People coming home with full hands want the entrance lamp to light by itself. They also want a second lamp under ordinary hand control at the same spot. Both are to come from one flush wall switch with a motion sensor, fitted by an electrician in a dry room on 100 V, 50/60 Hz.

The hand lamp is switched by the same push in the same place, on or off. The sensor lamp needs off, automatic and always on, in plain reach. Its delay and light level are set once and kept from idle fingers.

The unit fits wall boxes with M4 screws 83.5 mm apart and a 50 x 95 mm opening, clear except for the screw lugs. It follows JIS C 8375: three device positions at 23.6 mm, and M3.5 plate screws at 101 mm. The plate is 70 x 120 mm. Each terminal takes two solid copper wires of 1.6 or 2.0 mm, stripped 10 to 12 mm, without tools, and frees them with a flat screwdriver.

We make 200,000 a year and aim at a factory cost of 1,500 yen. We mould, stamp, form springs, plate, build tools and assemble electronics. Suppliers offer die casting, turning, thermosets, glass, rubber, fasteners and components.

| Target | Limit |
|---|---|
| Depth behind the wall surface | 35 mm |
| Standing out from the wall, in use | 20 mm |
| Mass | 160 g |
| Hand lamp, sensor lamp | 15 A, 3 A |
| Sensor's own consumption | 1 W |
| Push at the middle of the control | 12 N |
| Travel of the control | 5 mm |
| Hard push on the control | 50 N, no damage |
| Air gap with the hand lamp off | at least 1.2 mm |
| Between terminals of opposite polarity | at least 3 mm |
| Detection | 100° across, 3 m away |
| Pull on a wire | 30 N |
| Life of the hand switch | 40,000 operations |

**Design reasoning**

**Two lamps, two separate circuits**

The hand lamp needs 15 A and a long life. The sensor lamp needs only 3 A, but with electronics that stay on all day. One circuit could switch both, with the hand control as a signal. That needs a second, 15 A relay, and one fault would darken both lamps. I keep a purely mechanical switch for the hand lamp. The cost aim supports this.

The three positions then divide naturally. The switch takes the top one and the sensor the lower two. Both devices snap into the same frame from behind.

**The same push every time**

A centred rocker needs the simplest mechanism, but it is pushed on one side for on and the other for off. A flat key that slides straight in would answer the brief. However, a push at the edge of a 43.5 mm face, on a guide 7 mm long, jams once friction passes 7 / 43.5 = 0.16.

So the handle hinges at its left, and a rib behind it pushes a small button only 1.4 mm off centre. The rib is 16 mm from the hinge. At 19.6 mm, a dry switch with a strong over-centre spring would take about 15 N at the middle of the handle, 3 N too much. At 16 mm it takes 15 x 16 / 19.6 = 12.2 N, and PTFE in the lever has to save the rest.

The button's 2 mm stroke then takes 7.2°, and the free edge, 39.15 mm from the hinge, moves 4.9 mm. A rib nearer than 15.7 mm would pass the 5 mm allowed. The button's guide is kept low and the base plate has a recess, so that the handle clears both.

Under the button, an acetal cam slides 1.6 mm either way. It meets the higher of two horns on a lever, moves aside so that the other horn can pass, and tips the lever from 13° on one side to 13° on the other. A spring centres the cam for the next push.

**Breaking 15 A faster than the finger moves**

If the lever moved the contact directly, a slow finger would draw out the arc. Instead an over-centre spring stands between the lever's ball and a brass blade, and throws the blade once its line has crossed over.

The blade rocks in notches and swings 5° either way. At the middle of the contacts, 8.5 mm up, that opens 2 x 8.5 x sin 5° = 1.48 mm. The moving head is tilted, so at its lower edge the gap is 1.40 mm. The blade is 0.5 mm thick because its square foot uses up part of the spring's leverage. At full lever swing the spring's line passes about 0.7 mm beside the foot's centre, and the foot itself takes 0.25 mm of that.

One arm of the blade, 4.6 x 0.5 mm, carries the 15 A. At the rivet hole 1.55 mm² remains, or 9.7 A/mm² over a very short length. The contacts are bought silver tin oxide rivets.

**Wires held by metal against metal**

A spring could press the wire against brass and brace itself on the moulding, but plastic creeps under a constant load near warm contacts. Each terminal is therefore a brass channel, 0.8 mm thick. The wires lie on one flange and the lock spring's leg bears on the other, so the force stays in metal.

One stainless spring with two tongues serves two wires. It is of 17-7 PH, aged after forming, because 301 would begin to yield at a pull of 30 N. A moulded button, pushed 5.2 mm by a screwdriver, lifts both tongues. The same spring and button serve all five terminals, which saves tools.

The sensor's terminals stand at 13.3 mm pitch and are 9.5 mm long, which leaves 3.8 mm between them.

**Looking sideways from a shallow face**

A flat lens 11 mm from the detector would meet rays at 50° on a slant, and its outer facets would lie 11 / cos 50° = 17 mm away. A curved lens of 11 mm radius keeps every facet at nearly the same distance. Seven facets at 20° steps look 60° to either side, in two rows. The lens is HDPE, which passes body heat, with a wall down to 0.4 mm. Two guard ribs stand 1.2 mm higher than the lens.

One board cannot serve both ends. The terminals' tails end about 10 mm behind the wall, and the detector's element sits 5.5 mm in front of it. A power board lies over the terminals and a sensor board behind the face, joined by a pin header. A moulded partition between them acts as a leaf spring and presses both on their ledges.

**A cheap supply, and what it costs in insulation**

An isolated converter would make the electronics safe to touch, but the cost aim favours a series capacitor. At 60 Hz, 680 nF passes 26 mA. After the bridge that is at most 23 mA at 24 V, or 0.55 W. At 50 Hz about 4 x 50 Hz x 680 nF x (141 - 24 V) = 16 mA is left; whether that holds the relay and feeds the electronics must be worked out with the chosen parts. The circuit is then live, so the lens closes its bay with a flange and end walls, and the selector and the two dials are worked through plastic. A hinged cover hides the dials. The three-position slider stays outside.

**Frame and trim**

A moulded frame would relax under the box screws. I fold the frame from 1 mm galvanised steel, with flanges 10.5 mm deep that stiffen the narrow sides and hold the devices' claws. A 2 mm sheet would add about 30 g and break the mass limit. Two ribs under the handle land on this frame, so a hard push bypasses the mechanism.

The face plate clips to a base plate and hides its screws. A filler panel surrounds the sensor.

**Processes at 200,000 a year**

- Trim is ABS V0, moulded with polished cavities.
- The devices' lids are PC V0, whose tabs and claws must flex. Their cups, which hold the terminals, are PBT-GF30 V0. The reversing lever is the same with PTFE, for less friction when dry.
- The button, cam and slider are acetal, for running surfaces.
- The frame, terminals and blade come from dies in strip, with bends of one thickness. Flat springs are formed with wider bends, the lock springs are then aged, and coil springs are wound.
- Screws, rivets, relay, detector, selector, trimmers and connectors are bought.

**Assembly**

1. Terminals, release buttons and lock springs drop into the switch body from the front.
2. Blade, over-centre spring and greased lever follow. The cover snaps on, then return spring and button go in.
3. The sensor case is loaded likewise. The power board is soldered to the terminals' tails and the partition laid on.
4. Slider, lens and sensor board go into the housing, which snaps to the case. The settings cover clips on last.
5. Both devices snap into the frame.
6. On site the frame is wired and screwed to the box. Base plate, face plate, filler and handle follow.

**Check against the brief**

| Target | Verdict |
|---|---|
| Box, device and plate interfaces | Met: 83.5, 23.6 and 101 mm; plate 70 x 120 mm; flanges 46 x 90 mm in the 50 x 95 mm opening |
| Wires | Sizes and strip length met, though 12 mm of copper ends against the lid or board; release to be tested |
| Depth | Met: 30.1 mm |
| Standing out | Met: 17.7 mm at the guards, settings cover shut |
| Mass | To be weighed: about 140 g as drawn, which leaves 20 g for the relay, capacitor and other board components not drawn |
| 15 A | To be tested for temperature rise |
| 3 A | To be tested for temperature rise; the relay is rated 5 A |
| Consumption | Met: about 0.6 W |
| Push, 12 N | To be tested: about 8 N greased; missed dry with a strong spring, at 15 x 16 / 19.6 = 12.2 N, unless the PTFE in the lever saves the last 0.2 N, to be measured dry; if it does not, a softer return spring must |
| Travel | Met as drawn: 39.15 x 2 / 16 = 4.9 mm; to be measured at worst play, and the handle's stop ribs lengthened if it passes 5 mm |
| 50 N push | To be tested |
| Air gap | Met as drawn: 1.40 mm at the closest point; about 1.2 mm at worst play, which leaves no margin and stays open: to be tested, and the blade's swing widened if it falls short |
| Polarity gap | Met: 3.8 mm |
| Detection | Angle met: 120°; 3 m reach to be tested |
| 30 N pull | To be tested; the lock spring's margin in 17-7 PH is still to be worked out before release |
| 40,000 operations | To be tested |
| Cost | Not shown: parts, tools and assembly are still to be costed against 1,500 yen; shared terminal parts, the capacitor supply and the single relay serve it |

The trade-offs I accept, and the points still open:

- A push close to the hinge needs more force, and one over the hinge does not switch.
- Contact force is estimated at 0.37 N, but could fall to 0.28 N with all tolerances against it, or 0.21 N dry. The blade then throws only at the end of the lever's swing. So light a contact can overheat at 15 A: before release the temperature test must include dry switches at the lowest force and, if they fail, a stiffer over-centre spring must follow, which costs push, so the 12 N must be measured again with it. Dry, there is no push to spare, so the lever's friction or the return spring's force must fall as well.
- Fully released, a lock spring of 301 would work close to its elastic limit; the margin of 17-7 PH there is still to be worked out too.
- The switch cover closes blind over the over-centre spring, so the line needs a nest that holds the lever.
- A few newtons on the open settings cover unclip it.
- Ribs behind the handle and the solid guards may show sink marks.
- The filler panel has no pilot up the wall, and it and the handle must come off before the face plate.
- The relay and the series capacitor must share 36 x 22 x 16 mm behind the power board; their fit is still to be checked with the chosen parts.

The model does not have the stiffer over-centre spring, which is still to be sized if the dry temperature test calls for it.

design.py (build123d, millimetres) builds the pieces and their assembly, and ends with product, the parts list, where each made piece names the folder of its shop programs. Its other words: bodies: what moves as one, the first standing still; joins: how the copies of a body hold; joints: a tree, each at 0 in the pose drawn; after: joints that move first; holds_by: the pair that keeps a setting, or hand, or load; stops: copies that meet at the end of a range; followers: pushed along until they touch; springs: their two ends; order: each copy with the way it comes from, and how far; show: about six seconds of the product at work; stands: false if it is held, hung or bolted down; mounted: what a wall, door or bench holds; set: formed after fitting; window: a spring in windows of both bodies; pushed: stays until it is moved on; bends: pressed aside as the other moves; limbs: a latch, tab or flap that bends as part of its piece; yearly: how many are made in a year; spec: the ratings, loads, sizes and flows of such a product. Part 1 of 2:

FILE: design.py
"""Flush wall switch: a push handle and a motion sensor behind one screwless plate.

Pieces are drawn with x to the right, y up the wall and z out of it.
"""
from math import asin, cos, degrees, radians, sin, tan

from build123d import *


DRAFT, PLAY = 0.6, 0.2  # degrees on moulded walls; running play a side
WALL, SKIN = 1.2, 1.6  # walls of the devices and of the trim
CORNER_R = 0.3  # of small stampings
CUT = Mode.SUBTRACT

# Face plate, base plate and filler panel
PLATE_W, PLATE_H, PLATE_BEVEL = 70, 120, 1
WINDOW_W, WINDOW_H = 45, 93.5
PLATE_Z, PLATE_RIM, PLATE_T = 9, 1, 1.8  # face and rim above the wall, thickness
HOOK_X, HOOK_W = 13, 6  # hooks of the face plate
BASE_W, BASE_H, BASE_UNDER, BASE_BOSS = 66, 116, 2.6, 6
FILLER_W, FILLER_Y, OPENING_W, OPENING_H = 44.4, (-46.4, 14.9), 29.2, 47
FILLER_HOOK_W, FOOT_L, FOOT_PITCH = 8, 16, 30

# Three-position frame of JIS C 8375, for a wall box of JIS C 8340
BOX_PITCH, PLATE_PITCH, POSITION = 83.5, 101, 23.6  # M4 box screws, M3.5 plate screws, devices
FRAME_W, FRAME_H, FRAME_T, FRAME_WINDOW, FRAME_R = 41, 110, 1, (38, 71.2), 2.5
FLANGE_X, FLANGE_L, FLANGE_Z = 22, 90, -10.5  # inner face, length, edge
SLOT_L, SLOT_Z = 9, (-8.2, -6)  # for the claws
BOX_SLOT, SPARE_HOLE, SPARE_AT, COLLAR_H = (10, 4.5), 4.5, (11, 49.5), 1.1
SCREW_D, SCREW_PITCH, SCREW_L, SCREW_HEAD = 3.5, 0.6, 6, 7
SWITCH_Y, SENSOR_Y = POSITION, -POSITION / 2

# What both devices share: a lid with claws, latched on a cup
DEVICE_W, SWITCH_H, SENSOR_H = 39.4, 20.8, 44.4
DECK, SEAM, FLOOR_T = -2, -3.5, 1.3  # top and underside of the lid
LATCH_X, LATCH_Z, LATCH_T = 16.7, -9, 1.3

# Push-in terminals: two solid wires of 1.6 or 2.0 (JIS C 3342), stripped 10 to 12, lie side by side on one flange of a brass channel
CHAMBER_W, CHAMBER_DEPTH, RIB_T = 18, 16, 1.3
BRASS_T, TERMINAL_W, TERMINAL_H, TERMINAL_L = 0.8, 16.9, 15.9, 9.5
LOCK_T, LOCK_R, LOCK_W, LOCK_SLIT, SLIT_END = 0.5, 2, 8, 1.4, 11  # lock spring
LOCK_BENDS = [(145, 5.5), (-40, 7)]  # each with the flat after it; the tongues are drawn 0.3 into the flange
ENTRY_H, WIRE_HOLE, SLEEVE_HOLE = 6, 2.2, 3.8  # the boss that the channel stands on, its holes for copper and insulation
RELEASE_Y, RELEASE_T, RELEASE_H, RELEASE_TRAVEL = 2.5, 2.4, 7.2, 5.2  # takes up the play, and opens the tongues to 2.3
RELEASE_SLOT = (5.5, 2)  # passes the taper of a flat screwdriver over the whole travel
GRIP_Y, LOCK_X = TERMINAL_W / 2 - BRASS_T, TERMINAL_L - LOCK_W / 2
DIVIDER_X = TERMINAL_L + RIB_T / 2 + 0.05

# Handle
HANDLE_W, HANDLE_H, HANDLE_Y, HANDLE_EDGE = 43.5, 30.4, 31.1, 0.7
HANDLE_Z, HANDLE_RIM, PUSH_X = 11.5, 8.5, -1.4  # face, rim, and the rib that pushes the button
SHAFT_X, SHAFT_Z, SHAFT_D, SHAFT_L, POST_Y = -17.4, 5, 2.6, 2.2, (-3.5, 7.5)
BEARING_T, BEARING_LIP, CLAW_W, CLAW_Z = 1.6, 0.8, 8, 3.2
STOP_X, STOP_Y = 20.7, (-4.7, 19.6)  # the ribs that land on the frame
LEAF_T, LEAF_R, LEAF_W, LEAF_END, LEAF_BASE = 0.2, 1, 10, -2.2, 16.1  # bearing spring, drawn 0.3 into the post
LEAF_BENDS = [(100, 4.2), (-50, 1.5)]  # each with the flat after it
PEG_X, PEG_Y, PEG_D, PEG_HEAD = -4.5, (-0.5, 4.5), 1.6, (2.6, 0.6)
LEAF_TOP = HANDLE_Z - SKIN
BEARING_AT = (SHAFT_X - 0.07, SHAFT_Z + 0.07)  # the bearing's play lies away from its lip

# Push-push mechanism
BUTTON_W, BUTTON_H, BUTTON_Z, STROKE, TOWER_Z = 18, 16.6, 6.4, 2, 4.7  # the tower clears the rim of the pressed handle
LUG_X, LUG_W, LUG_Z = 5.2, 2, 1.8
SPLINE_W, SPLINE_Z = 1.6, 7.2  # two narrow splines guide the button, so that it can't cock
CAM_L, CAM_W, CAM_TOP, CAM_NECK, CAM_SHIFT = 7, 6.6, 4, 1.6, 1.6
CAM_FOOT, CAM_LIP, CAM_CLEAR = 6.1, (0.6, 0.5), 0.25  # at rest its lips pass over the high horn
LEVER_Z, LEVER_TILT, LEVER_W, TRUNNION_D, TAIL_L, TAIL_D = -4.8, 13, 8.4, 2.6, 6.2, 2.6
HORN_X, HORN_Z, HORN_R, HUB_D = 2.9, 2, 0.5, 3.4
TERMINAL_X, RAIL_START, RAIL_END, RAIL_H, NOTCH_H = 18.25, 11, 2.6, 2.8, 1
NOTCH = [(-0.75, 0), (-0.45, -NOTCH_H), (0.45, -NOTCH_H), (0.75, 0)]  # that the blade rocks in
BLADE_W, BLADE_TILT, BLADE_FOOT, TANG_W, TANG_H = 17.7, 5, 3.4, 1.7, 0.9  # it overhangs both rails
BLADE_T = 0.5  # thin, so that it can't stand upright on its foot under the spring
CONTACT_Y, CONTACT_UP, CONTACT_ARM = 4.5, 8.5, 4.6
CONTACT_D, CONTACT_H, CONTACT_SHANK = 3, 0.7, 1.5
SWITCH_FLOOR = SEAM - CHAMBER_DEPTH
BLADE_Z = SWITCH_FLOOR + RAIL_H - NOTCH_H
CONTACT_Z = BLADE_Z + CONTACT_UP
TAB_X = CONTACT_UP * sin(radians(BLADE_TILT)) + BLADE_T / 2 + 2 * CONTACT_H
COIL_SEAT, BUTTON_RIM, CLAW_X = DECK - 0.3, DECK + STROKE + PLAY, BUTTON_W / 2 + WALL + 2 * PLAY
CAM_TIP = LEVER_Z + Vector(HORN_X, HORN_Z).rotate(Axis.Z, LEVER_TILT).Y + HORN_R + CAM_CLEAR
SWING = degrees(asin(STROKE / (PUSH_X - SHAFT_X)))

# Coil springs: wire, outside diameter, active coils, free length, fitted length
RETURN_COIL = (0.7, 14.2, 2, 9.5, BUTTON_Z - WALL - COIL_SEAT)
CENTRING_COIL = (0.2, 2.2, 8, 6, 5)
BALL = Vector(0, 0, LEVER_Z) + Vector(0, 0, -TAIL_L).rotate(Axis.Y, -LEVER_TILT)
TANG = Vector(0, 0, BLADE_Z) + Vector(0, 0, BLADE_FOOT).rotate(Axis.Y, -BLADE_TILT)
TOGGLE_WAY = (BALL - TANG).normalized()
TOGGLE_FOOT = TANG + TOGGLE_WAY * 0.15
TOGGLE_COIL = (0.3, 2.5, 4, 4.6, round((BALL - TOGGLE_FOOT).length - 0.9, 2))

# Sensor face
NOSE_W, NOSE_H = 28.2, 45.8
LENS_Y, LENS_H, LENS_R, BAY_W, GUARD_T = -4.7, 14, 11, 24.4, 3
SLIDER_W, SLIDER_H, SLIDER_Y, SLIDER_STEP = 20.2, 6.6, -18.2, 2.5
DOOR_W, DOOR_Y, DOOR_FLAT, DOOR_RIDGE = 27.8, (5.5, 22.8), 13.4, 15.2
SLIT_Y, SLIT_L, THUMB_AT, THUMB_W, THUMB_L = 20.1, 4.5, (11.7, 12), 2.6, 8.5
SLIT_W = 1.4  # wide enough for a moulded ear to stand in it
NOSE_Z, GUARD_Z, DOOR_Z, SLIDER_Z, LENS_Z = 10.6, 17.7, 16.5, 12.6, 5.5  # heights above the wall
PANEL_Z, PIN_X, PIN_Z, PIN_D, THROAT = 8.5, -12, 10.5, 1.4, 1.1  # panel under the cover, and its hinge
CATCH_X, CATCH_W, CATCH_Z, DOOR_OPEN = 3.5, 3, 9.4, 136
SLIDER_RIM, STEM_W, STEM_TOP, BARB_X, BARB_W = 9, 2, 10.5, 3.7, 1.6
DIAL_X, DIAL_Y, DIAL_Z, DIAL_D, DIAL_SWING = 5.5, 12.6, 10.5, 4.6, 120
LENS_T, FACETS, FACET_ANGLE, FACET_SAG = 0.4, 7, 20, 0.15  # least wall; the facets of a row look 60 degrees to either side
ZONES = (-0.25, -0.05, 0.1, 0.25, 0.4, 0.5, 0.6)  # how much each Fresnel zone thins outward: the rows look 10 degrees up and down
LENS_FLANGE = (PANEL_Z - WALL - LENS_Z - 1, PANEL_Z - WALL - LENS_Z)  # lies against the housing from behind
BARREL_R = DOOR_W / 2 + PIN_X

# Inside the sensor
SENSOR_BOARD, SENSOR_BOARD_Z, LEDGE_PITCH = (25.4, 43, 1.2), 0, 33  # the housing's walls locate it
SPACER_T = 0.6  # lifts the detector's can off its pads, and its element to the lens's axis
POWER_BOARD, POWER_BOARD_Z, LEG_INSET = (36.4, 41.4, 1.6), -12.8, 1.4
PARTITION_Z, PARTITION_PRESS = SEAM - 0.1, 0.4  # top of its plate; its posts are drawn into the sensor board
CHAMBER_X, CHAMBER_Y, CHAMBER_PITCH = -18.2, -11.8, 13.3  # load, live and neutral
TAIL_X, TAIL_W, TAIL_H, TAIL_HOLE = 4.5, 1.6, 3, 2.1  # solder tails
HEADER_AT, HEADER_PITCH, PIN_W, SOCKET_H, LEAD_HOLE = (0, 19), 2.54, 0.64, 8.5, 1
SENSOR_FLOOR = POWER_BOARD_Z - CHAMBER_DEPTH
BOARD_TOP = SENSOR_BOARD_Z + SENSOR_BOARD[2]
HEADER_PINS = [(k * HEADER_PITCH, 0) for k in (-1, 0, 1)]
DETECTOR_PINS = [(-2.54, 0), (0, -2.54), (2.54, 0)]  # TO-5 can
SELECTOR_PINS = [(k * SLIDER_STEP, 0) for k in (-1.5, -0.5, 0.5, 1.5)]
TRIMMER_PINS = [(-2.54, -1.27), (0, 1.27), (2.54, -1.27)]
TAILS = [(CHAMBER_X + k * CHAMBER_PITCH + TAIL_X, CHAMBER_Y + GRIP_Y + BRASS_T / 2) for k in range(3)]
SWITCH_CHAMBERS = [Rot(Z=turn) * Pos(-TERMINAL_X, 0, SWITCH_FLOOR) for turn in (0, 180)]
SENSOR_CHAMBERS = [Pos(CHAMBER_X + k * CHAMBER_PITCH, CHAMBER_Y, SENSOR_FLOOR) for k in range(3)]
BOTH_WAYS = (Rot(), Rot(Z=180))


def drafted(w, h, z0, z1, r=0, draft=DRAFT, blend=0):
    """A rectangle at z0, with corners r, that narrows on its way up or down to z1, where blend rounds its edges."""
    with BuildPart() as p:
        with BuildSketch():
            RectangleRounded(w, h, r) if r else Rectangle(w, h)
        extrude(amount=abs(z1 - z0), taper=draft)
        if blend:
            fillet(p.edges().group_by(Axis.Z)[-1], blend)
    return Pos(Z=z0) * (p.part if z1 > z0 else p.part.mirror(Plane.XY))


def block(w, h, z0, z1, at=(0, 0), r=0, draft=DRAFT, blend=0, mode=Mode.ADD):
    """Adds a drafted wall or post, or cuts a pocket."""
    add(Pos(*at) * drafted(w, h, z0, z1, r, draft, blend), mode=mode)


def prism(points, width, widest=None, mode=Mode.ADD):
    """Adds a profile in x and z, width wide about y = 0; its ends draft away from the height widest."""
    with BuildPart() as p:
        with BuildSketch(Plane.XZ):
            Polygon(*points, align=None)
        extrude(amount=width / 2, both=True)
        if widest is not None:
            add(drafted(200, width, widest, widest + 20) + drafted(200, width, widest, widest - 20), mode=Mode.INTERSECT)
    add(p.part, mode=mode)


def rod(d, y0, y1, x, z, mode=Mode.ADD):
    """Adds a pin along y, or cuts its hole."""
    with Locations((x, (y0 + y1) / 2, z)):
        Cylinder(d / 2, abs(y1 - y0), rotation=(90, 0, 0), mode=mode)


def peg(d, z0, z1, mode=Mode.ADD):
    """Adds a pin along z, or cuts its hole."""
    with Locations((0, 0, (z0 + z1) / 2)):
        Cylinder(d / 2, abs(z1 - z0), mode=mode)


def strip(start, heading, first, bends, t, r):
    """The section of bent sheet along its middle: a flat, then (angle to the left, flat) for each bend."""
    with BuildSketch() as s:
        with BuildLine():
            line = PolarLine(start, first, heading)
            for angle, flat in bends:
                arc = JernArc(line @ 1, line % 1, r + t / 2, angle)
                line = Line(arc @ 1, arc @ 1 + (arc % 1) * flat)
        trace(line_width=t)
    return s.sketch


def round_corners(p, t):
    """Rounds the corners of a stamping's outline."""
    fillet(p.edges().filter_by(GeomType.LINE).filter_by(lambda e: abs(e.length - t) < 1e-4), CORNER_R)


def make_face_plate():
    under, edge = PLATE_Z - PLATE_T, WINDOW_H / 2
    with BuildPart() as p:
        block(PLATE_W, PLATE_H, PLATE_RIM, PLATE_Z, r=1.4, draft=1)
        chamfer(p.edges().group_by(Axis.Z)[-1], PLATE_BEVEL)
        block(PLATE_W - 2 * PLATE_T, PLATE_H - 2 * PLATE_T, PLATE_RIM, under, r=1, draft=1, blend=0.5, mode=CUT)
        block(WINDOW_W, WINDOW_H, under, PLATE_Z, r=0.6, draft=0, mode=CUT)
        fillet(p.faces().sort_by(Axis.Z)[-1].inner_wires()[0].edges(), 0.3)
        block(8, 6, PLATE_RIM, PLATE_RIM + 1.2, (0, -PLATE_H / 2), draft=0, mode=CUT)  # pry notch
        with Locations(Rot(Z=90), Rot(Z=-90)), Locations((edge, HOOK_X), (edge, -HOOK_X)):  # hooks, ramped to be pried off
            prism([(0, under), (-0.06, BASE_UNDER + 0.09), (-0.65, BASE_UNDER - 0.5), (-0.65, 1.95), (0, 1.3), (0.9, 1.3), (1, under)], HOOK_W, under)
    return p.part


def make_base_plate():
    top, deck = PLATE_Z - PLATE_T, BASE_UNDER + SKIN
    with BuildPart() as p:
        block(BASE_W, BASE_H, 0, top, r=1.5, draft=1, blend=0.5)
        block(BASE_W - 3.4, BASE_H - 3.4, top, deck, r=1, blend=0.5, mode=CUT)
        block(BASE_W - 3.4, BASE_H - 3.4, 0, BASE_UNDER, r=1, blend=0.5, mode=CUT)
        block(WINDOW_W + 1, WINDOW_H - 4.7, 0, top, r=1, draft=0, mode=CUT)
        block(12, BOX_PITCH + 8.8, 0, top, r=1, draft=0, mode=CUT)  # clears the box screws
        with GridLocations(2 * HOOK_X, WINDOW_H + 1.7, 2, 2):
            block(HOOK_W + 0.8, 2, 0, top, draft=0, mode=CUT)
        with Locations(*BOTH_WAYS):  # clears the rim of the pressed handle, whichever way up the plate is fitted
            block(7, 2.4, deck, deck - 0.9, (19, 45.5), draft=0, mode=CUT)
        with GridLocations(WINDOW_W + 4, 0, 2, 1):  # ribs under the face plate
            block(WALL, WINDOW_H, deck, top)
            block(WALL, WINDOW_H, BASE_UNDER, 0)
        with GridLocations(0, PLATE_PITCH, 1, 2):
            peg(SCREW_HEAD + 1.4, FRAME_T, BASE_BOSS)
            peg(5.2, FRAME_T, FRAME_T + COLLAR_H + 0.2, CUT)
            with Locations((0, 0, BASE_BOSS)):
                CounterSinkHole(SCREW_D / 2 + 0.15, SCREW_HEAD / 2, counter_sink_angle=90)
    return p.part


def make_frame():
    r = FRAME_T
    with BuildPart() as p:
        with BuildSketch():
            RectangleRounded(FRAME_W, FRAME_H, 3)
        extrude(amount=FRAME_T)
        with BuildSketch(Plane.XZ):
            leg = -r - FLANGE_Z
            add(strip((-FLANGE_X - FRAME_T / 2, FLANGE_Z), 90, leg, [(-90, 2 * (FLANGE_X - r)), (-90, leg)], FRAME_T, r))
        extrude(amount=FLANGE_L / 2, both=True)
        fillet(p.edges().group_by(Axis.Z)[0].filter_by(Axis.X), 2)
        with BuildSketch():
            RectangleRounded(*FRAME_WINDOW, FRAME_R)
            with GridLocations(0, BOX_PITCH, 1, 2):
                SlotOverall(*BOX_SLOT)
            with GridLocations(2 * SPARE_AT[0], 2 * SPARE_AT[1], 2, 2):
                Circle(SPARE_HOLE / 2)
        extrude(amount=FRAME_T, mode=CUT)
        with BuildSketch(Plane.YZ):
            with Locations((0, sum(SLOT_Z) / 2)), GridLocations(POSITION, 0, 3, 1):
                RectangleRounded(SLOT_L, SLOT_Z[1] - SLOT_Z[0], 0.5)
        extrude(amount=FRAME_W, both=True, mode=CUT)
        with GridLocations(0, PLATE_PITCH, 1, 2):  # drawn collars, tapped three and a half turns
            peg(SCREW_D + FRAME_T, FRAME_T, FRAME_T + COLLAR_H)
            Hole(SCREW_D / 2)
    return p.part


def make_filler_panel():
    under, edge = PLATE_Z - SKIN, FRAME_WINDOW[0] / 2
    low, high = (y - SENSOR_Y for y in FILLER_Y)
    with BuildPart() as p:
        block(FILLER_W, high - low, under, PLATE_Z, (0, (low + high) / 2), r=0.5, draft=0)
        block(OPENING_W, OPENING_H, under, PLATE_Z, r=0.5, draft=0, mode=CUT)
        fillet(p.edges().group_by(Axis.Z)[-1], 0.3)
        block(FILLER_W - 4, WALL, under, BASE_UNDER + SKIN, (0, low + 1.2))  # rests on the base plate
        with GridLocations(2 * edge + 2, FOOT_PITCH, 2, 2):  # feet on the frame
            block(WALL, FOOT_L, under, FRAME_T)
        with Locations(*BOTH_WAYS), Locations((edge, 0)):  # hooks behind the frame, ramped to be pulled off
            prism([(-0.1, under), (-0.1, 0.1), (0.6, -0.6), (0.6, -0.8), (-0.2, -1.7), (-1.15, -1.7), (-1.3, under)], FILLER_HOOK_W, under)
    return p.part


def make_handle(staked=True):
    under, middle = HANDLE_Z - SKIN, (0, HANDLE_Y - SWITCH_Y)
    with BuildPart() as p:
        block(HANDLE_W, HANDLE_H, HANDLE_RIM, HANDLE_Z, middle, r=0.9, draft=1, blend=HANDLE_EDGE)
        block(HANDLE_W - 2 * WALL, HANDLE_H - 2 * WALL, HANDLE_RIM, under, middle, r=0.6, blend=0.4, mode=CUT)
        block(1.1, 10, under, BUTTON_Z, (PUSH_X, 0), blend=0.45)  # pushes the button
        lip = SHAFT_D / 2 - BEARING_LIP
        for y in (POST_Y[0] - BEARING_T / 2 - PLAY, POST_Y[1] + BEARING_T / 2 + PLAY):  # bearings hook under the shafts
            with Locations((SHAFT_X, y)):
                prism([(-0.5, under), (-0.45, SHAFT_Z), (lip, SHAFT_Z), (lip, SHAFT_Z - 1.7), (lip + 1.2, SHAFT_Z - 3), (3.6, SHAFT_Z - 3), (3.7, under)], BEARING_T, under)
            rod(SHAFT_D + PLAY, y - 1, y + 1, *BEARING_AT, CUT)
        foot = SHAFT_Z + (FRAME_T - SHAFT_Z + (STOP_X - SHAFT_X) * sin(radians(SWING))) / cos(radians(SWING))
        short, long = [(STOP_X - 3, foot - 0.25)], [(-STOP_X, FRAME_T + 0.3), (SHAFT_X, FRAME_T + 0.05)]
        for y, edge in zip(STOP_Y, (short, long)):  # two ribs carry a hard push to the frame
            with Locations((0, y)):
                prism([(edge[0][0] - 0.1, under), *edge, (STOP_X, foot), (STOP_X + 0.1, under)], WALL, under)
        block(14, 2, FRAME_T, 6.9, (0, STOP_Y[1]), mode=CUT)  # clears the box screw
        with Locations((CLAW_X, 0)):  # claw
            prism([(-0.7, under), (-0.7, HANDLE_RIM), (0, HANDLE_RIM), (0, CLAW_Z), (-0.7, CLAW_Z), (-0.7, CLAW_Z - 0.4),
                   (0.1, CLAW_Z - 1.3), (1, CLAW_Z - 1.3), (1.1, under)], CLAW_W, under)
        with Locations(*[(PEG_X, y) for y in PEG_Y]):  # pegs, staked over the bearing spring
            d, h = PEG_HEAD if staked else (PEG_D, PEG_HEAD[1] * (PEG_HEAD[0] / PEG_D) ** 2)
            peg(PEG_D, under, under - LEAF_T)
            peg(d, under - LEAF_T, under - LEAF_T - h)
    return p.part


def make_bearing_spring():
    """Presses on the post and so keeps the bearings hooked; the handle comes off to the right."""
    with BuildPart() as p:
        with BuildSketch(Plane.XZ):
            add(strip((LEAF_END, LEAF_TOP - LEAF_T / 2), 180, LEAF_BASE, LEAF_BENDS, LEAF_T, LEAF_R))
        extrude(amount=LEAF_W / 2, both=True)
        round_corners(p, LEAF_T)
        with Locations(*[(PEG_X, y - sum(POST_Y) / 2, LEAF_TOP) for y in PEG_Y]):
            Hole(PEG_D / 2 + 0.05)
    return p.part

def device_lid(h, claws):
    """The deck, its claws for the frame and its four holed tabs."""
    block(DEVICE_W, h, DECK, SEAM, r=1, draft=0)
    low, high = SLOT_Z
    with Locations(*BOTH_WAYS):
        with Locations(*[(FLANGE_X, y) for y in claws]):
            prism([(-3.6, SEAM), (-3.6, -PLAY), (-1, -PLAY), (-0.2, -1), (-0.1, high - 0.2), (0.7, low + 0.4), (0.7, low),
                   (-1.3, low), (-1.4, -1.5), (-2.3, -1.5), (-2.3, SEAM)], SLOT_L - 0.6, DECK)
        with Locations((-LATCH_X, h / 2), (LATCH_X, h / 2)):
            block(5.8, 2, DECK, SEAM, (0, -0.5), draft=0)
            block(5.8, LATCH_T, DECK, LATCH_Z - 1.8, (0, LATCH_T / 2 + 0.05))
            block(3.2, 3, DECK, LATCH_Z - 0.15, (0, 1.3), mode=CUT)

def device_cup(h, floor):
    """The open box, with a wedge for each tab of its lid."""
    block(DEVICE_W, h, LATCH_Z, SEAM, r=1)
    block(DEVICE_W, h, LATCH_Z, floor - FLOOR_T, r=1)
    block(DEVICE_W - 2 * WALL, h - 2 * WALL - 0.1, SEAM, floor, r=0.5, mode=CUT)
    with Locations(Rot(Z=90), Rot(Z=-90)), Locations((h / 2, -LATCH_X), (h / 2, LATCH_X)):
        prism([(-0.5, LATCH_Z), (0.6, LATCH_Z), (0.6, LATCH_Z + 0.4), (-0.5, LATCH_Z + 2.6)], 2.8)
    block(11, 2, floor - FLOOR_T, floor - FLOOR_T + 0.3, (0, 5), draft=0, mode=CUT)  # strip gauge


def chamber(divider):
    """On a terminal chamber's floor: its end wall, the boss with both wire entries, the channel's ribs and the release slot."""
    edge, length = RELEASE_Y + RELEASE_T / 2 + 0.1, DIVIDER_X + RIB_T / 2
    block(RIB_T, divider, 0, CHAMBER_DEPTH, (DIVIDER_X, 0))
    block(length + 0.3, 5.6, 0, ENTRY_H, (length / 2 - 0.15, edge + 2.8))
    block(WALL, RELEASE_T + 1, 0, ENTRY_H, (BRASS_T - WALL / 2, RELEASE_Y))  # guides the release button
    with Locations((LOCK_X, 0)):
        with GridLocations(LOCK_W - 2.6, 0, 2, 1):
            block(WALL, 2, 0, ENTRY_H, (0, -GRIP_Y - 1.05))
            with GridLocations(0, TERMINAL_W + 1.6, 1, 2):
                block(WALL, 1.6, 0, 13)
        low, high = LOCK_T - GRIP_Y, RELEASE_Y - RELEASE_T / 2
        block(LOCK_SLIT - 0.2, high - low - 0.1, 0, SLIT_END + 2, (0, (low + high) / 2))  # stands in the spring's slit, and keeps its leg on the brass
        block(*RELEASE_SLOT, 0, -FLOOR_T, (0, RELEASE_Y), draft=0, mode=CUT)
    with BuildPart(mode=Mode.PRIVATE) as entry:  # a pocket for the insulation, then a funnel to the face of the brass
        with BuildSketch(Plane.XZ):
            Polygon((0, -FLOOR_T), (SLEEVE_HOLE / 2 + 0.05, -FLOOR_T), (SLEEVE_HOLE / 2, ENTRY_H - 2), (WIRE_HOLE / 2, ENTRY_H - 0.6),
                    (WIRE_HOLE / 2, ENTRY_H), (0, ENTRY_H), align=None)
        revolve(axis=Axis.Z)
    with Locations((LOCK_X, GRIP_Y - WIRE_HOLE / 2)), GridLocations((LOCK_W + LOCK_SLIT) / 2, 0, 2, 1):
        add(entry.part, mode=CUT)


def make_switch_cover():
    w, h = BUTTON_W + 2 * PLAY, BUTTON_H + 2 * PLAY
    with BuildPart() as p:
        device_lid(SWITCH_H, [0])
        block(w + 2 * WALL + 0.1, h + 2 * WALL + 0.1, DECK, TOWER_Z, r=1.5)  # guide of the button
        block(SPLINE_W + 4, h + 2 * WALL - 0.1, TOWER_Z, SPLINE_Z, draft=0)
        block(w + 0.2, h + 0.1, SPLINE_Z, DECK, r=0.5, mode=CUT)
        block(SPLINE_W + PLAY, SWITCH_H, SPLINE_Z, DECK, draft=0, mode=CUT)
        peg(RETURN_COIL[1] + 0.3, COIL_SEAT, DECK, CUT)
        block(CAM_FOOT + 2 * (CAM_SHIFT + PLAY), 4, SEAM, DECK, r=0.5, draft=0, mode=CUT)
        with GridLocations(2 * LUG_X, h + 2 * WALL, 2, 2):
            block(LUG_W + 0.5, 2 * WALL + 0.4, SEAM, LUG_Z, mode=CUT)
        block(WALL + 0.4, CLAW_W + 0.6, SEAM, CLAW_Z, ((w + WALL) / 2, 0), mode=CUT)
        block(SHAFT_D + 0.3, POST_Y[1] - POST_Y[0], DECK, SHAFT_Z + SHAFT_D / 2 + 0.2, (SHAFT_X, sum(POST_Y) / 2))
        rod(SHAFT_D, POST_Y[0] - SHAFT_L, POST_Y[1] + SHAFT_L, SHAFT_X, SHAFT_Z)
    return p.part


def make_switch_body():
    (x0, z0), (x1, z1) = [(-(z - BLADE_Z) * tan(radians(BLADE_TILT)) - BLADE_T / 2, z) for z in (CONTACT_Z - 2, CONTACT_Z + 0.5)]
    with BuildPart() as p:
        device_cup(SWITCH_H, SWITCH_FLOOR)
        with Locations(*SWITCH_CHAMBERS):
            chamber(2 * GRIP_Y - 1)
        with Locations(SWITCH_CHAMBERS[1]):  # stops the contact terminal toward the blade
            block(RIB_T, CHAMBER_W + 0.6, 0, CONTACT_Z - SWITCH_FLOOR - CONTACT_ARM / 2 - PLAY, (DIVIDER_X, 0))
        with GridLocations(0, TERMINAL_W, 1, 2):  # and these the ends of the rails
            block(WALL, 2.2, SWITCH_FLOOR, SWITCH_FLOOR + RAIL_H, (RAIL_END + WALL / 2 + 0.05, 0))
        with GridLocations(0, SWITCH_H, 1, 2):  # seats of the lever
            block(5.6, 2, LATCH_Z, SEAM)
        block(TRUNNION_D + PLAY, SWITCH_H, SEAM, LEVER_Z - TRUNNION_D / 2 - 0.1, draft=0, mode=CUT)
        with Locations((0, -CONTACT_Y)):  # the open blade's bare arm lies on this post
            prism([(x0 + 0.1, SWITCH_FLOOR), (x0, z0), (x1, z1), (x1 - 1.3, z1), (x1 - 1.4, SWITCH_FLOOR)], 3, SWITCH_FLOOR)
        block(1.6, 3, SWITCH_FLOOR, CONTACT_Z - 1.3, (TAB_X + BRASS_T + 0.72, CONTACT_Y))  # backs the fixed contact
    return p.part


def make_push_button():
    under, rim = BUTTON_Z - WALL, BUTTON_RIM
    with BuildPart() as p:
        block(BUTTON_W, BUTTON_H, rim, BUTTON_Z, r=1)
        block(BUTTON_W - 2, BUTTON_H - 2, rim, under, r=0.5, mode=CUT)
        with GridLocations(0, BUTTON_H + 1, 1, 2):
            block(SPLINE_W, 1.8, rim, SPLINE_Z, draft=0)
        block(CAM_L + 2 * CAM_SHIFT, 4.6, under, CAM_TOP, draft=0)  # track of the cam
        block(CENTRING_COIL[4], CENTRING_COIL[1] + 0.2, CAM_TOP, under, draft=0, mode=CUT)
        with GridLocations(CAM_L + 2 * CAM_SHIFT + 0.8, 0, 2, 1):  # its end stops
            block(0.8, 2, under, CAM_TOP - 1.5, draft=0)
        with Locations(Rot(Z=90), Rot(Z=-90)):
            with Locations((CAM_W / 2, 0)):  # its rails, each under a window
                prism([(0.2, under), (0.15, CAM_NECK - 0.1), (-0.45, CAM_NECK - 0.1), (-0.45, CAM_NECK - 0.35), (0.2, rim + 0.1), (1, rim + 0.1), (1.1, under)], 7, under)
                block(1.1, 7, under, BUTTON_Z, (-0.35, 0), draft=0, mode=CUT)
            with Locations((BUTTON_H / 2, -LUG_X), (BUTTON_H / 2, LUG_X)):  # lugs, each on an arm between two slits
                with GridLocations(0, LUG_W + 1.1, 1, 2):
                    block(2.4, 1.1, rim, under, mode=CUT)
                prism([(-0.5, rim), (0, rim), (0.7, LUG_Z - 0.4), (0.7, LUG_Z), (-0.5, LUG_Z)], LUG_W)
    return p.part


def make_slide_cam():
    """Either lip hooks a horn of the lever, which then draws the cam aside."""
    half = [(CAM_FOOT / 2, CAM_NECK), (CAM_FOOT / 2, CAM_TIP), (CAM_FOOT / 2 - 0.2, CAM_TIP), (CAM_FOOT / 2 - 0.2 - CAM_LIP[0], CAM_TIP + CAM_LIP[1])]
    with BuildPart() as p:
        block(CAM_L, CAM_W, CAM_NECK, CAM_TOP, r=1, draft=0)
        block(CENTRING_COIL[4], CENTRING_COIL[1] + 0.2, CAM_TOP, CAM_TOP - WALL, draft=0, mode=CUT)
        prism(half + [(-x, z) for x, z in reversed(half)], 3)
    return p.part


def make_reversing_lever():
    top = (SEAM - LEVER_Z - LEVER_W / 2 * sin(radians(LEVER_TILT))) / cos(radians(LEVER_TILT))
    with BuildPart() as p:
        rod(HUB_D, 2.5 - SWITCH_H / 2, SWITCH_H / 2 - 2.5, 0, 0)  # over the blade's arms, it keeps the blade in its notches
        split(bisect_by=Plane.XY, keep=Keep.BOTTOM)
        block(LEVER_W, SWITCH_H - 5, -1, top, draft=0)  # its edges stop under the cover
        rod(TRUNNION_D, 0.2 - SWITCH_H / 2, SWITCH_H / 2 - 0.2, 0, 0)
        for x in (-HORN_X, HORN_X):
            block(2 * HORN_R, 3, 0, HORN_Z, (x, 0), draft=0)
            rod(2 * HORN_R, -1.5, 1.5, x, HORN_Z)
        with BuildSketch(Plane.XZ):
            with BuildLine():
                Polyline((0, -TAIL_L - TAIL_D / 2), (0, -1), (TAIL_D / 2 + 0.2, -1), (TAIL_D / 2, -TAIL_L))
                CenterArc((0, -TAIL_L), TAIL_D / 2, -90, 90)
            make_face()
        revolve(axis=Axis.Z)
    return p.part


BLADE_HALF = [(BLADE_W / 2, 0), (BLADE_W / 2, BLADE_FOOT), (CONTACT_Y + CONTACT_ARM / 2, BLADE_FOOT),
              (CONTACT_Y + CONTACT_ARM / 2, CONTACT_UP + CONTACT_ARM / 2), (CONTACT_Y - CONTACT_ARM / 2, CONTACT_UP + CONTACT_ARM / 2),
              (CONTACT_Y - CONTACT_ARM / 2, BLADE_FOOT), (TANG_W / 2, BLADE_FOOT), (TANG_W / 2 - 0.2, BLADE_FOOT + TANG_H)]
BLADE_OUTLINE = BLADE_HALF + [(-y, z) for y, z in reversed(BLADE_HALF)]


def make_blade():
    with BuildPart() as p:
        with BuildSketch(Plane.YZ) as s:
            Polygon(*BLADE_OUTLINE, align=None)
            fillet(s.vertices(), CORNER_R)
            with Locations((CONTACT_Y, CONTACT_UP)):
                Circle(CONTACT_SHANK / 2, mode=CUT)
        extrude(amount=BLADE_T / 2, both=True)
    return p.part


def terminal(left=TERMINAL_L, right=TERMINAL_L, tab=None, foot=ENTRY_H):
    """A channel along z. Its flanges reach to x = left (at +y) and right (at -y), where a tab may turn inward."""
    corner, y = 2 * BRASS_T, GRIP_Y + BRASS_T / 2
    bends = [(90, TERMINAL_W - 2 * corner), (90, right - corner * (2 if tab else 1))] + ([(90, tab - corner)] if tab else [])
    add(Pos(Z=foot) * extrude(strip((left, y), 180, left - corner, bends, BRASS_T, BRASS_T), TERMINAL_H - foot, (0, 0, 1), mode=Mode.PRIVATE))


RAIL = [(RAIL_START, ENTRY_H), (RAIL_START, 0), (TERMINAL_X + RAIL_END, 0), (TERMINAL_X + RAIL_END, RAIL_H),
        *[(TERMINAL_X + x, RAIL_H + z) for x, z in reversed(NOTCH)], (RAIL_START + RAIL_H, RAIL_H),
        (RAIL_START + RAIL_H, ENTRY_H + RAIL_H), (TERMINAL_L, ENTRY_H + RAIL_H), (TERMINAL_L, TERMINAL_H)]


def make_pivot_terminal():
    """Both flanges step down past the boss, and run on along the floor as notched rails."""
    end = TERMINAL_X + RAIL_END
    with BuildPart() as p:
        terminal(end, end, foot=0)
        prism([(-1, ENTRY_H), *RAIL, (-1, TERMINAL_H)], 2 * TERMINAL_W, mode=Mode.INTERSECT)
        round_corners(p, BRASS_T)
    return p.part


def make_contact_terminal():
    end, z = TERMINAL_X - TAB_X, CONTACT_Z - SWITCH_FLOOR
    with BuildPart() as p:
        terminal(right=end, tab=TERMINAL_W / 2 - CONTACT_Y + CONTACT_ARM / 2)
        for z0, z1 in ((0, z - CONTACT_ARM / 2), (z + CONTACT_ARM / 2, TERMINAL_H)):
            block(end, 2 * TERMINAL_W, z0, z1, (TERMINAL_L + end / 2, 0), draft=0, mode=CUT)
        round_corners(p, BRASS_T)
        with Locations((end, -CONTACT_Y, z)):
            Cylinder(CONTACT_SHANK / 2, 4 * BRASS_T, rotation=(0, 90, 0), mode=CUT)
    return p.part


def make_sensor_terminal():
    with BuildPart() as p:
        terminal()
        block(TAIL_W, BRASS_T, TERMINAL_H, TERMINAL_H + TAIL_H, (TAIL_X, GRIP_Y + BRASS_T / 2), draft=0)
        round_corners(p, BRASS_T)
    return p.part


def make_lock_spring():
    """Its leg bears on one flange; each tongue presses a wire on the other with 13 N, at 55 degrees, and so locks under a pull."""
    with BuildPart() as p:
        with BuildSketch(Plane.YZ):
            add(strip((LOCK_T / 2 - GRIP_Y, TERMINAL_H), -90, TERMINAL_H - LOCK_R - LOCK_T, LOCK_BENDS, LOCK_T, LOCK_R))
        extrude(amount=LOCK_W / 2, both=True)
        block(LOCK_SLIT, 2 * TERMINAL_W, 0, SLIT_END, draft=0, mode=CUT)
        round_corners(p, LOCK_T)
    return p.part


def make_release_button():
    """A screwdriver pushes the bar, whose ridge lifts both tongues. The fin parts the wires, guides it, and stops under the lid or board."""
    low, high, edge = RELEASE_Y - RELEASE_T / 2, RELEASE_Y + RELEASE_T / 2, GRIP_Y - 0.15
    with BuildPart() as p:
        with Locations(Pos((BRASS_T + TERMINAL_L) / 2) * Rot(Z=90)):
            prism([(low, 0), (high, 0), (high - 0.07, RELEASE_H), (high - 0.6, RELEASE_H), (low + 0.05, RELEASE_H - 1.8)], TERMINAL_L - BRASS_T - PLAY, 0)
        block(LOCK_SLIT - 0.3, RELEASE_T - 0.1, ENTRY_H - 1, ENTRY_H + 0.1, (LOCK_X, RELEASE_Y), draft=0)
        block(LOCK_SLIT - 0.3, edge - low - 0.05, ENTRY_H + 0.1, CHAMBER_DEPTH - RELEASE_TRAVEL, (LOCK_X, (low + 0.05 + edge) / 2))
    return p.part


def make_coil(wire, outer, coils, free, fitted):  # the room that a fitted coil takes
    with BuildPart() as p:
        with BuildSketch():
            Circle(outer / 2)
            Circle(outer / 2 - wire, mode=CUT)
        extrude(amount=fitted)
    return p.part


def make_sensor_housing():
    under, rib_y = PANEL_Z - WALL, LENS_Y + LENS_H / 2 + GUARD_T
    rise = GUARD_Z - NOSE_Z
    radius = rise / 2 + DOOR_W**2 / (8 * rise)
    with BuildPart() as guards:
        with BuildSketch(Plane.YZ) as s:
            with Locations((LENS_Y, GUARD_Z)), GridLocations(LENS_H + GUARD_T, 0, 2, 1):
                Trapezoid(GUARD_T, rise + 0.5, 89, align=(Align.CENTER, Align.MAX))
            fillet(s.vertices().group_by(Axis.Y)[-1], 0.5)
        revolve(axis=Axis((0, 0, GUARD_Z - radius), (0, 1, 0)))
        split(bisect_by=Plane.XY.offset(NOSE_Z))
    with BuildPart() as seat:  # of the lens, under both guards
        block(NOSE_W, LENS_H + 2.1, under, GUARD_Z, (0, LENS_Y))
        rod(2 * LENS_R - 1, -NOSE_H, NOSE_H, 0, LENS_Z, Mode.INTERSECT)
    with BuildPart() as p:
        device_lid(SENSOR_H, [-POSITION / 2, POSITION / 2])
        block(NOSE_W, NOSE_H, DECK, SEAM, r=0.6, draft=0)
        block(NOSE_W, NOSE_H, DECK, NOSE_Z, r=0.6)
        block(2 * NOSE_W, 20, PANEL_Z, NOSE_Z, (0, rib_y + 10), draft=0, mode=CUT)  # settings panel
        block(SLIDER_W + 2 * SLIDER_STEP + 0.3, SLIDER_H + 2 * PLAY, SLIDER_RIM - PLAY, NOSE_Z, (0, SLIDER_Y), draft=0, mode=CUT)
        add(guards.part)
        block(NOSE_W - 2 * WALL, NOSE_H - 2 * WALL, SEAM, under, r=0.5, mode=CUT)
        block(BAY_W, LENS_H, under, NOSE_Z, (0, LENS_Y), draft=0, mode=CUT)
        add(seat.part, mode=CUT)
        with GridLocations(BAY_W - 0.4, 0, 2, 1):  # nubs beside the lens
            block(1.4, 1.1, under, NOSE_Z - 0.4, (0, LENS_Y), draft=0)
        with GridLocations(SENSOR_BOARD[0] - 0.6, LEDGE_PITCH, 2, 2):  # ledges of the board
            block(2.2, 2.2, under, BOARD_TOP)
        block(4.6 + 2 * SLIDER_STEP, 4.6, under, NOSE_Z, (0, SLIDER_Y), r=0.5, draft=0, mode=CUT)
        block(2 * (BARB_X + SLIDER_STEP + PLAY) + BARB_W, 1.8, under, SLIDER_RIM, (0, SLIDER_Y + SLIDER_H / 2 - 0.7), draft=0, mode=CUT)  # for the slider's barbs
        for y, z, depth in ((LENS_Y - LENS_H / 2 - GUARD_T, GUARD_Z, 3), (-NOSE_H / 2, NOSE_Z, 1)):  # index notches
            block(1.2, 1.6, z, z - depth, (0, y), r=0.5, draft=0, mode=CUT)
        with Locations((0, DIAL_Y)), GridLocations(2 * DIAL_X, 0, 2, 1):  # dials and their ticks
            peg(DIAL_D + 0.4, under, PANEL_Z, CUT)
            with PolarLocations(DIAL_D / 2 + 1.5, 5, 90 - DIAL_SWING, 2 * DIAL_SWING, endpoint=True):
                block(1.2, 0.4, PANEL_Z - 0.2, PANEL_Z, draft=0, mode=CUT)
        block(3.7, SLIT_W - PLAY, PANEL_Z, PIN_Z + 1.85, (PIN_X, SLIT_Y - 0.07))  # ear of the hinge
        fillet(p.edges(Select.LAST).filter_by(Axis.Y).group_by(Axis.Z)[-1], 1.7)
        rod(PIN_D + 0.2, SLIT_Y - SLIT_W, SLIT_Y + SLIT_W, PIN_X, PIN_Z, CUT)
        block(THROAT, SLIT_W, under, DOOR_Z, (PIN_X, SLIT_Y), draft=0, mode=CUT)  # parts it into jaws that the pin snaps between
        block(PIN_D + 0.15, 1.4, under, PIN_Z + PIN_D / 2 + 0.1, (PIN_X, rib_y - 0.6), mode=CUT)  # socket of the lower pin
        block(CATCH_W + 1, 1.4, under, CATCH_Z + 0.65, (CATCH_X, rib_y - 0.1), draft=0, mode=CUT)  # pocket of the catch
    return p.part


def hipped(inset):
    """The shape of the settings cover, or the room inside it."""
    base, half, top = PIN_Z - BARREL_R - inset, DOOR_W / 2 - inset, DOOR_Z - inset
    eave, flat = PIN_Z + 0.95 - inset / 2, DOOR_FLAT / 2 - inset / 3
    low, high = DOOR_Y[0] + 0.9 * inset, DOOR_Y[1] - inset
    with BuildPart() as p:
        prism([(-half, base), (half, base), (half, eave), (flat, top), (-flat, top), (-half, eave)], 60)
        with Locations(Rot(Z=90)):
            prism([(low, base), (high, base), (high, eave - 0.5), (DOOR_RIDGE - inset / 3, top), (low + 0.1, top), (low, PIN_Z - inset)], 60, mode=Mode.INTERSECT)
        fillet(p.edges().filter_by(lambda e: e.center().Z > eave + 1 and e.center().Y > low + 1), 3 - inset)
    return p.part


def make_settings_cover():
    base, low = PIN_Z - BARREL_R, DOOR_Y[0]
    with BuildPart() as room:
        add(hipped(WALL))
        block(2 * SLIT_L - 2, 6, 0, DOOR_Z, (-DOOR_W / 2, SLIT_Y + 3), draft=0, mode=CUT)  # the hinge's finger stays solid
    with BuildPart() as p:
        add(hipped(0))
        with BuildSketch(Plane.XZ):  # rounds the hinged edge
            with Locations((PIN_X, PIN_Z)):
                Rectangle(BARREL_R, BARREL_R, align=Align.MAX)
                Circle(BARREL_R, mode=CUT)
        extrude(amount=-30, mode=CUT)
        block(THUMB_W, THUMB_L, PIN_Z + 1, DOOR_Z - 1.6, THUMB_AT, r=1.2, draft=3, blend=0.6)  # finger rib
        add(room.part, mode=CUT)
        block(2 * SLIT_L, SLIT_W, base, DOOR_Z, (-DOOR_W / 2, SLIT_Y), draft=0, mode=CUT)
        rod(PIN_D, SLIT_Y - 1, SLIT_Y + 1, PIN_X, PIN_Z)
        rod(PIN_D, low - 1, low + 0.5, PIN_X, PIN_Z)
        with Locations((CATCH_X, low)):  # a tongue with a ridge holds the cover shut
            with GridLocations(CATCH_W + 1.2, 0, 2, 1):
                block(1.2, 2.6, base, DOOR_Z - WALL - 0.1, mode=CUT)
            with Locations(Rot(Z=-90)):
                prism([(0, CATCH_Z - 0.8), (0.8, CATCH_Z - 0.1), (0.8, CATCH_Z + 0.1), (0, CATCH_Z + 0.8)], CATCH_W - 0.4)
    return p.part

def facets(r):
    """The room inside the lens at one height: a fan of convex facets, whose joints lie at the radius r."""
    joints = [Vector(0, r).rotate(Axis.Z, FACET_ANGLE * (k - FACETS / 2)) for k in range(FACETS + 1)]
    with BuildSketch() as s:
        with BuildLine():
            for a, b in zip(joints, joints[1:]):
                SagittaArc(a, b, FACET_SAG)
            Polyline(joints[-1], (-r, 0), (r, 0), joints[0])
        make_face()
    return s.sketch

def make_lens():
    """Two barrelled rows outside, Fresnel facets inside. End walls and a flange close the housing's bay; two legs stand on the board."""
    end, half, (under, top), w = LENS_R - 0.6, LENS_H / 2, LENS_FLANGE, SENSOR_BOARD[0]
    barrel, rings = ThreePointArc((LENS_R - 0.25, 0), (LENS_R, half / 2), (end, half)), []
    for k, thins in enumerate(ZONES):
        a, b = barrel @ (k / len(ZONES)), barrel @ ((k + 1) / len(ZONES))
        rings += [(a.Y + 0.04, a.X - LENS_T - max(thins, 0)), (b.Y, b.X - LENS_T + min(thins, 0))]
    with BuildPart() as room:
        loft([Plane.XZ.offset(y) * facets(r) for y, r in [(-y, r) for y, r in reversed(rings)] + rings], ruled=True)
        block(w, LENS_H - 0.1, 0, LENS_R, mode=Mode.INTERSECT)
    with BuildPart() as p:
        with BuildSketch():
            with BuildLine():
                add(barrel)
                Polyline((end, half), (end, half + 0.7), (0, half + 0.9), (0, 0))
                mirror(about=Plane.XZ)
            make_face()
        revolve(axis=Axis((0, 0, 0), (0, -1, 0)), revolution_arc=180)
        split(bisect_by=Plane.XY.offset(top))
        block(w, LENS_H + 3.6, under, top, r=1, draft=0)
        with GridLocations(w - WALL, 0, 2, 1):
            block(1, LENS_H, under, BOARD_TOP - LENS_Z)
        add(room.part, mode=CUT)
    return p.part


def make_slider():
    rim, top = SLIDER_RIM, SLIDER_Z - WALL
    with BuildPart() as p:
        block(SLIDER_W, SLIDER_H, rim, SLIDER_Z, r=0.4, draft=1)
        with Locations(*BOTH_WAYS), Locations((SLIDER_W / 2, 0, SLIDER_Z)):
            prism([(-1.6, 0), (0.1, 0), (0.1, -1.7)], 10, mode=CUT)
        block(SLIDER_W - 3.4, SLIDER_H - 2, rim, top, r=0.4, mode=CUT)
        block(4.2, SLIDER_H - 1, top, rim + 0.3, draft=0)
        block(4.2, 4.2, rim + 0.3, PANEL_Z - 1, draft=0)  # socket for the switch's stem
        block(STEM_W - 0.05, STEM_W - 0.05, PANEL_Z - 1, STEM_TOP, draft=0, mode=CUT)
        with Locations((-BARB_X, SLIDER_H / 2), (BARB_X, SLIDER_H / 2)):  # two barbs hold it in the housing
            block(BARB_W + 1.6, 2.4, rim, top, draft=0, mode=CUT)
            with Locations(Rot(Z=90)):
                catch = PANEL_Z - WALL - 0.15
                prism([(-0.04, top), (0, catch), (0.7, catch), (0.7, catch - 0.2), (0, catch - 1.2), (-0.7, catch - 1.2), (-1, top)], BARB_W, top)
        block(0.7, 2, SLIDER_Z - 0.25, SLIDER_Z, (0, 1.7), draft=0, mode=CUT)  # pointer
    return p.part


def make_sensor_case():
    with BuildPart() as p:
        device_cup(SENSOR_H, SENSOR_FLOOR)
        block(DEVICE_W - WALL, RIB_T, SENSOR_FLOOR, POWER_BOARD_Z, (0, CHAMBER_Y + (CHAMBER_W + RIB_T) / 2))
        with Locations(*SENSOR_CHAMBERS):
            chamber(CHAMBER_W + 1)
        with Locations(*SENSOR_CHAMBERS[1:]), GridLocations(0, GRIP_Y, 1, 2):  # ribs behind the channels
            block(CHAMBER_PITCH - DIVIDER_X, WALL, 0, CHAMBER_DEPTH, ((DIVIDER_X - CHAMBER_PITCH) / 2, 0))
        with GridLocations(POWER_BOARD[0] - 0.6, 0, 2, 1):  # ledges of the board
            block(2.2, WALL, SENSOR_FLOOR, POWER_BOARD_Z, (0, POWER_BOARD[1] / 2 - LEG_INSET))
    return p.part


def make_partition():
    """The plate is a leaf spring between its legs and its posts: it presses both boards on their ledges, whatever their tolerance."""
    (w, h, t), under = POWER_BOARD, PARTITION_Z - WALL
    with BuildPart() as p:
        block(w + 0.2, h + 0.1, PARTITION_Z, under, r=1, draft=0)
        block(3 * HEADER_PITCH + 1, 6.4, PARTITION_Z, under, (0, h / 2), r=0.5, draft=0, mode=CUT)  # for the socket
        for leg, post in ((LEG_INSET - h / 2, -LEDGE_PITCH / 2), (LENS_Y, LENS_Y), (h / 2 - LEG_INSET, LEDGE_PITCH / 2)):
            with GridLocations(w - 2.4, 0, 2, 1):  # legs on the power board
                block(1.8, 1.8, under, POWER_BOARD_Z + t, (0, leg))
            with GridLocations(SENSOR_BOARD[0] - 2, 0, 2, 1):  # posts under the sensor board; the middle ones bear a push on the lens
                block(1.8, 1.8, PARTITION_Z, SENSOR_BOARD_Z + PARTITION_PRESS, (0, post))
    return p.part


def bare_board(w, h, t, holes):
    with BuildPart() as p:
        with BuildSketch():
            RectangleRounded(w, h, 1)
            for at, pins, d in holes:
                with Locations(at), Locations(*pins):
                    Circle(d / 2, mode=CUT)
        extrude(amount=t)
    return p.part


def make_sensor_board():
    parts = [(HEADER_AT, HEADER_PINS), ((0, LENS_Y), DETECTOR_PINS), ((0, SLIDER_Y), SELECTOR_PINS),
             ((-DIAL_X, DIAL_Y), TRIMMER_PINS), ((DIAL_X, DIAL_Y), TRIMMER_PINS)]
    return bare_board(*SENSOR_BOARD, [(at, pins, LEAD_HOLE) for at, pins in parts])


def make_power_board():
    return bare_board(*POWER_BOARD, [(HEADER_AT, HEADER_PINS, LEAD_HOLE), ((0, 0), TAILS, TAIL_HOLE)])


# Bought parts
def leads(pins):
    with Locations(*pins):
        peg(LEAD_HOLE - 0.2, -2.8, 0)


def make_detector():
    with BuildPart() as p:
        peg(9.2, 0, 0.4)
        peg(8.2, 0, 4.5)
        block(4, 3, 4.3, 4.5, draft=0, mode=CUT)
        leads(DETECTOR_PINS)
    return p.part


def make_detector_spacer():
    with BuildPart() as p:
        peg(9, 0, SPACER_T)
        with Locations(*DETECTOR_PINS):
            Hole(LEAD_HOLE / 2)
    return p.part


def make_selector():
    with BuildPart() as p:
        block(13, 4.4, 0, 4, draft=0)
        block(STEM_W + 2 * SLIDER_STEP, STEM_W + 0.1, 2, 4, draft=0, mode=CUT)
        leads(SELECTOR_PINS)
    return p.part


def make_selector_stem():
    with BuildPart() as p:
        block(STEM_W, STEM_W, 2, STEM_TOP - BOARD_TOP, draft=0)
    return p.part


def make_trimmer():
    with BuildPart() as p:
        block(7, 6.6, 0, 4, draft=0)
        peg(3.1, 2, 4, CUT)
        leads(TRIMMER_PINS)
    return p.part


def make_trimmer_knob():
    top = DIAL_Z - BOARD_TOP
    with BuildPart() as p:
        peg(3, 2, 4.1)
        peg(DIAL_D, 4.1, top)
        block(0.8, DIAL_D, top - 1, top, (0, 1), draft=0, mode=CUT)
    return p.part


def make_header():
    with BuildPart() as p:
        block(3 * HEADER_PITCH, HEADER_PITCH, 0, 2.5, draft=0)
        with Locations(*HEADER_PINS):
            block(PIN_W, PIN_W, 0, 2.5, draft=0, mode=CUT)
    return p.part


def make_header_pin():
    with BuildPart() as p:
        block(PIN_W, PIN_W, -3, 8.5, draft=0)
    return p.part


def make_socket():
    with BuildPart() as p:
        block(3 * HEADER_PITCH, HEADER_PITCH, 0, SOCKET_H, draft=0)
        with Locations(*HEADER_PINS):
            block(PIN_W, PIN_W, 2, SOCKET_H, draft=0, mode=CUT)
        leads(HEADER_PINS)
    return p.part


def make_contact(t):
    """As set in sheet of thickness t."""
    with BuildPart() as p:
        peg(CONTACT_D, 0, CONTACT_H)
        fillet(p.edges().sort_by(Axis.Z)[-1], 0.5)
        peg(CONTACT_SHANK, -t, 0)
        peg(1.5 * CONTACT_SHANK, -t - 0.4, -t)
    return p.part


def make_box_screw():
    with BuildPart() as p:
        peg(8, 0, 3.1)
        fillet(p.edges().sort_by(Axis.Z)[-1], 1.6)
        peg(4, -25, 0)
        with PolarLocations(0, 2, angular_range=180):
            block(4.4, 0.9, 3.1, 1.3, draft=10, mode=CUT)
    return p.part


def make_plate_screw():
    head = (SCREW_HEAD - SCREW_D) / 2
    with BuildPart() as p:
        Cone(SCREW_D / 2, SCREW_HEAD / 2, head, align=(Align.CENTER, Align.CENTER, Align.MAX))
        peg(SCREW_D, -SCREW_L, -head)
        with PolarLocations(0, 2, angular_range=180):
            block(3.6, 0.8, 0, -1.3, draft=10, mode=CUT)
    return p.part


ON_WALL = Pos(Z=PLATE_H / 2) * Rot(X=90)
SWITCH, SENSOR = ON_WALL * Pos(Y=SWITCH_Y), ON_WALL * Pos(Y=SENSOR_Y)
CHAMBERS = [SWITCH * c for c in SWITCH_CHAMBERS] + [SENSOR * c for c in SENSOR_CHAMBERS]
BLADE = SWITCH * Pos(Z=BLADE_Z) * Rot(Y=-BLADE_TILT)
DIALS = [SENSOR * Pos(x, DIAL_Y, BOARD_TOP) for x in (-DIAL_X, DIAL_X)]
HEADER = SENSOR * Pos(*HEADER_AT, POWER_BOARD_Z + POWER_BOARD[2])

if __name__ == "__main__":
    lock_spring, release, sensor_terminal = make_lock_spring(), make_release_button(), make_sensor_terminal()
    box_screw, plate_screw, trimmer, knob = make_box_screw(), make_plate_screw(), make_trimmer(), make_trimmer_knob()
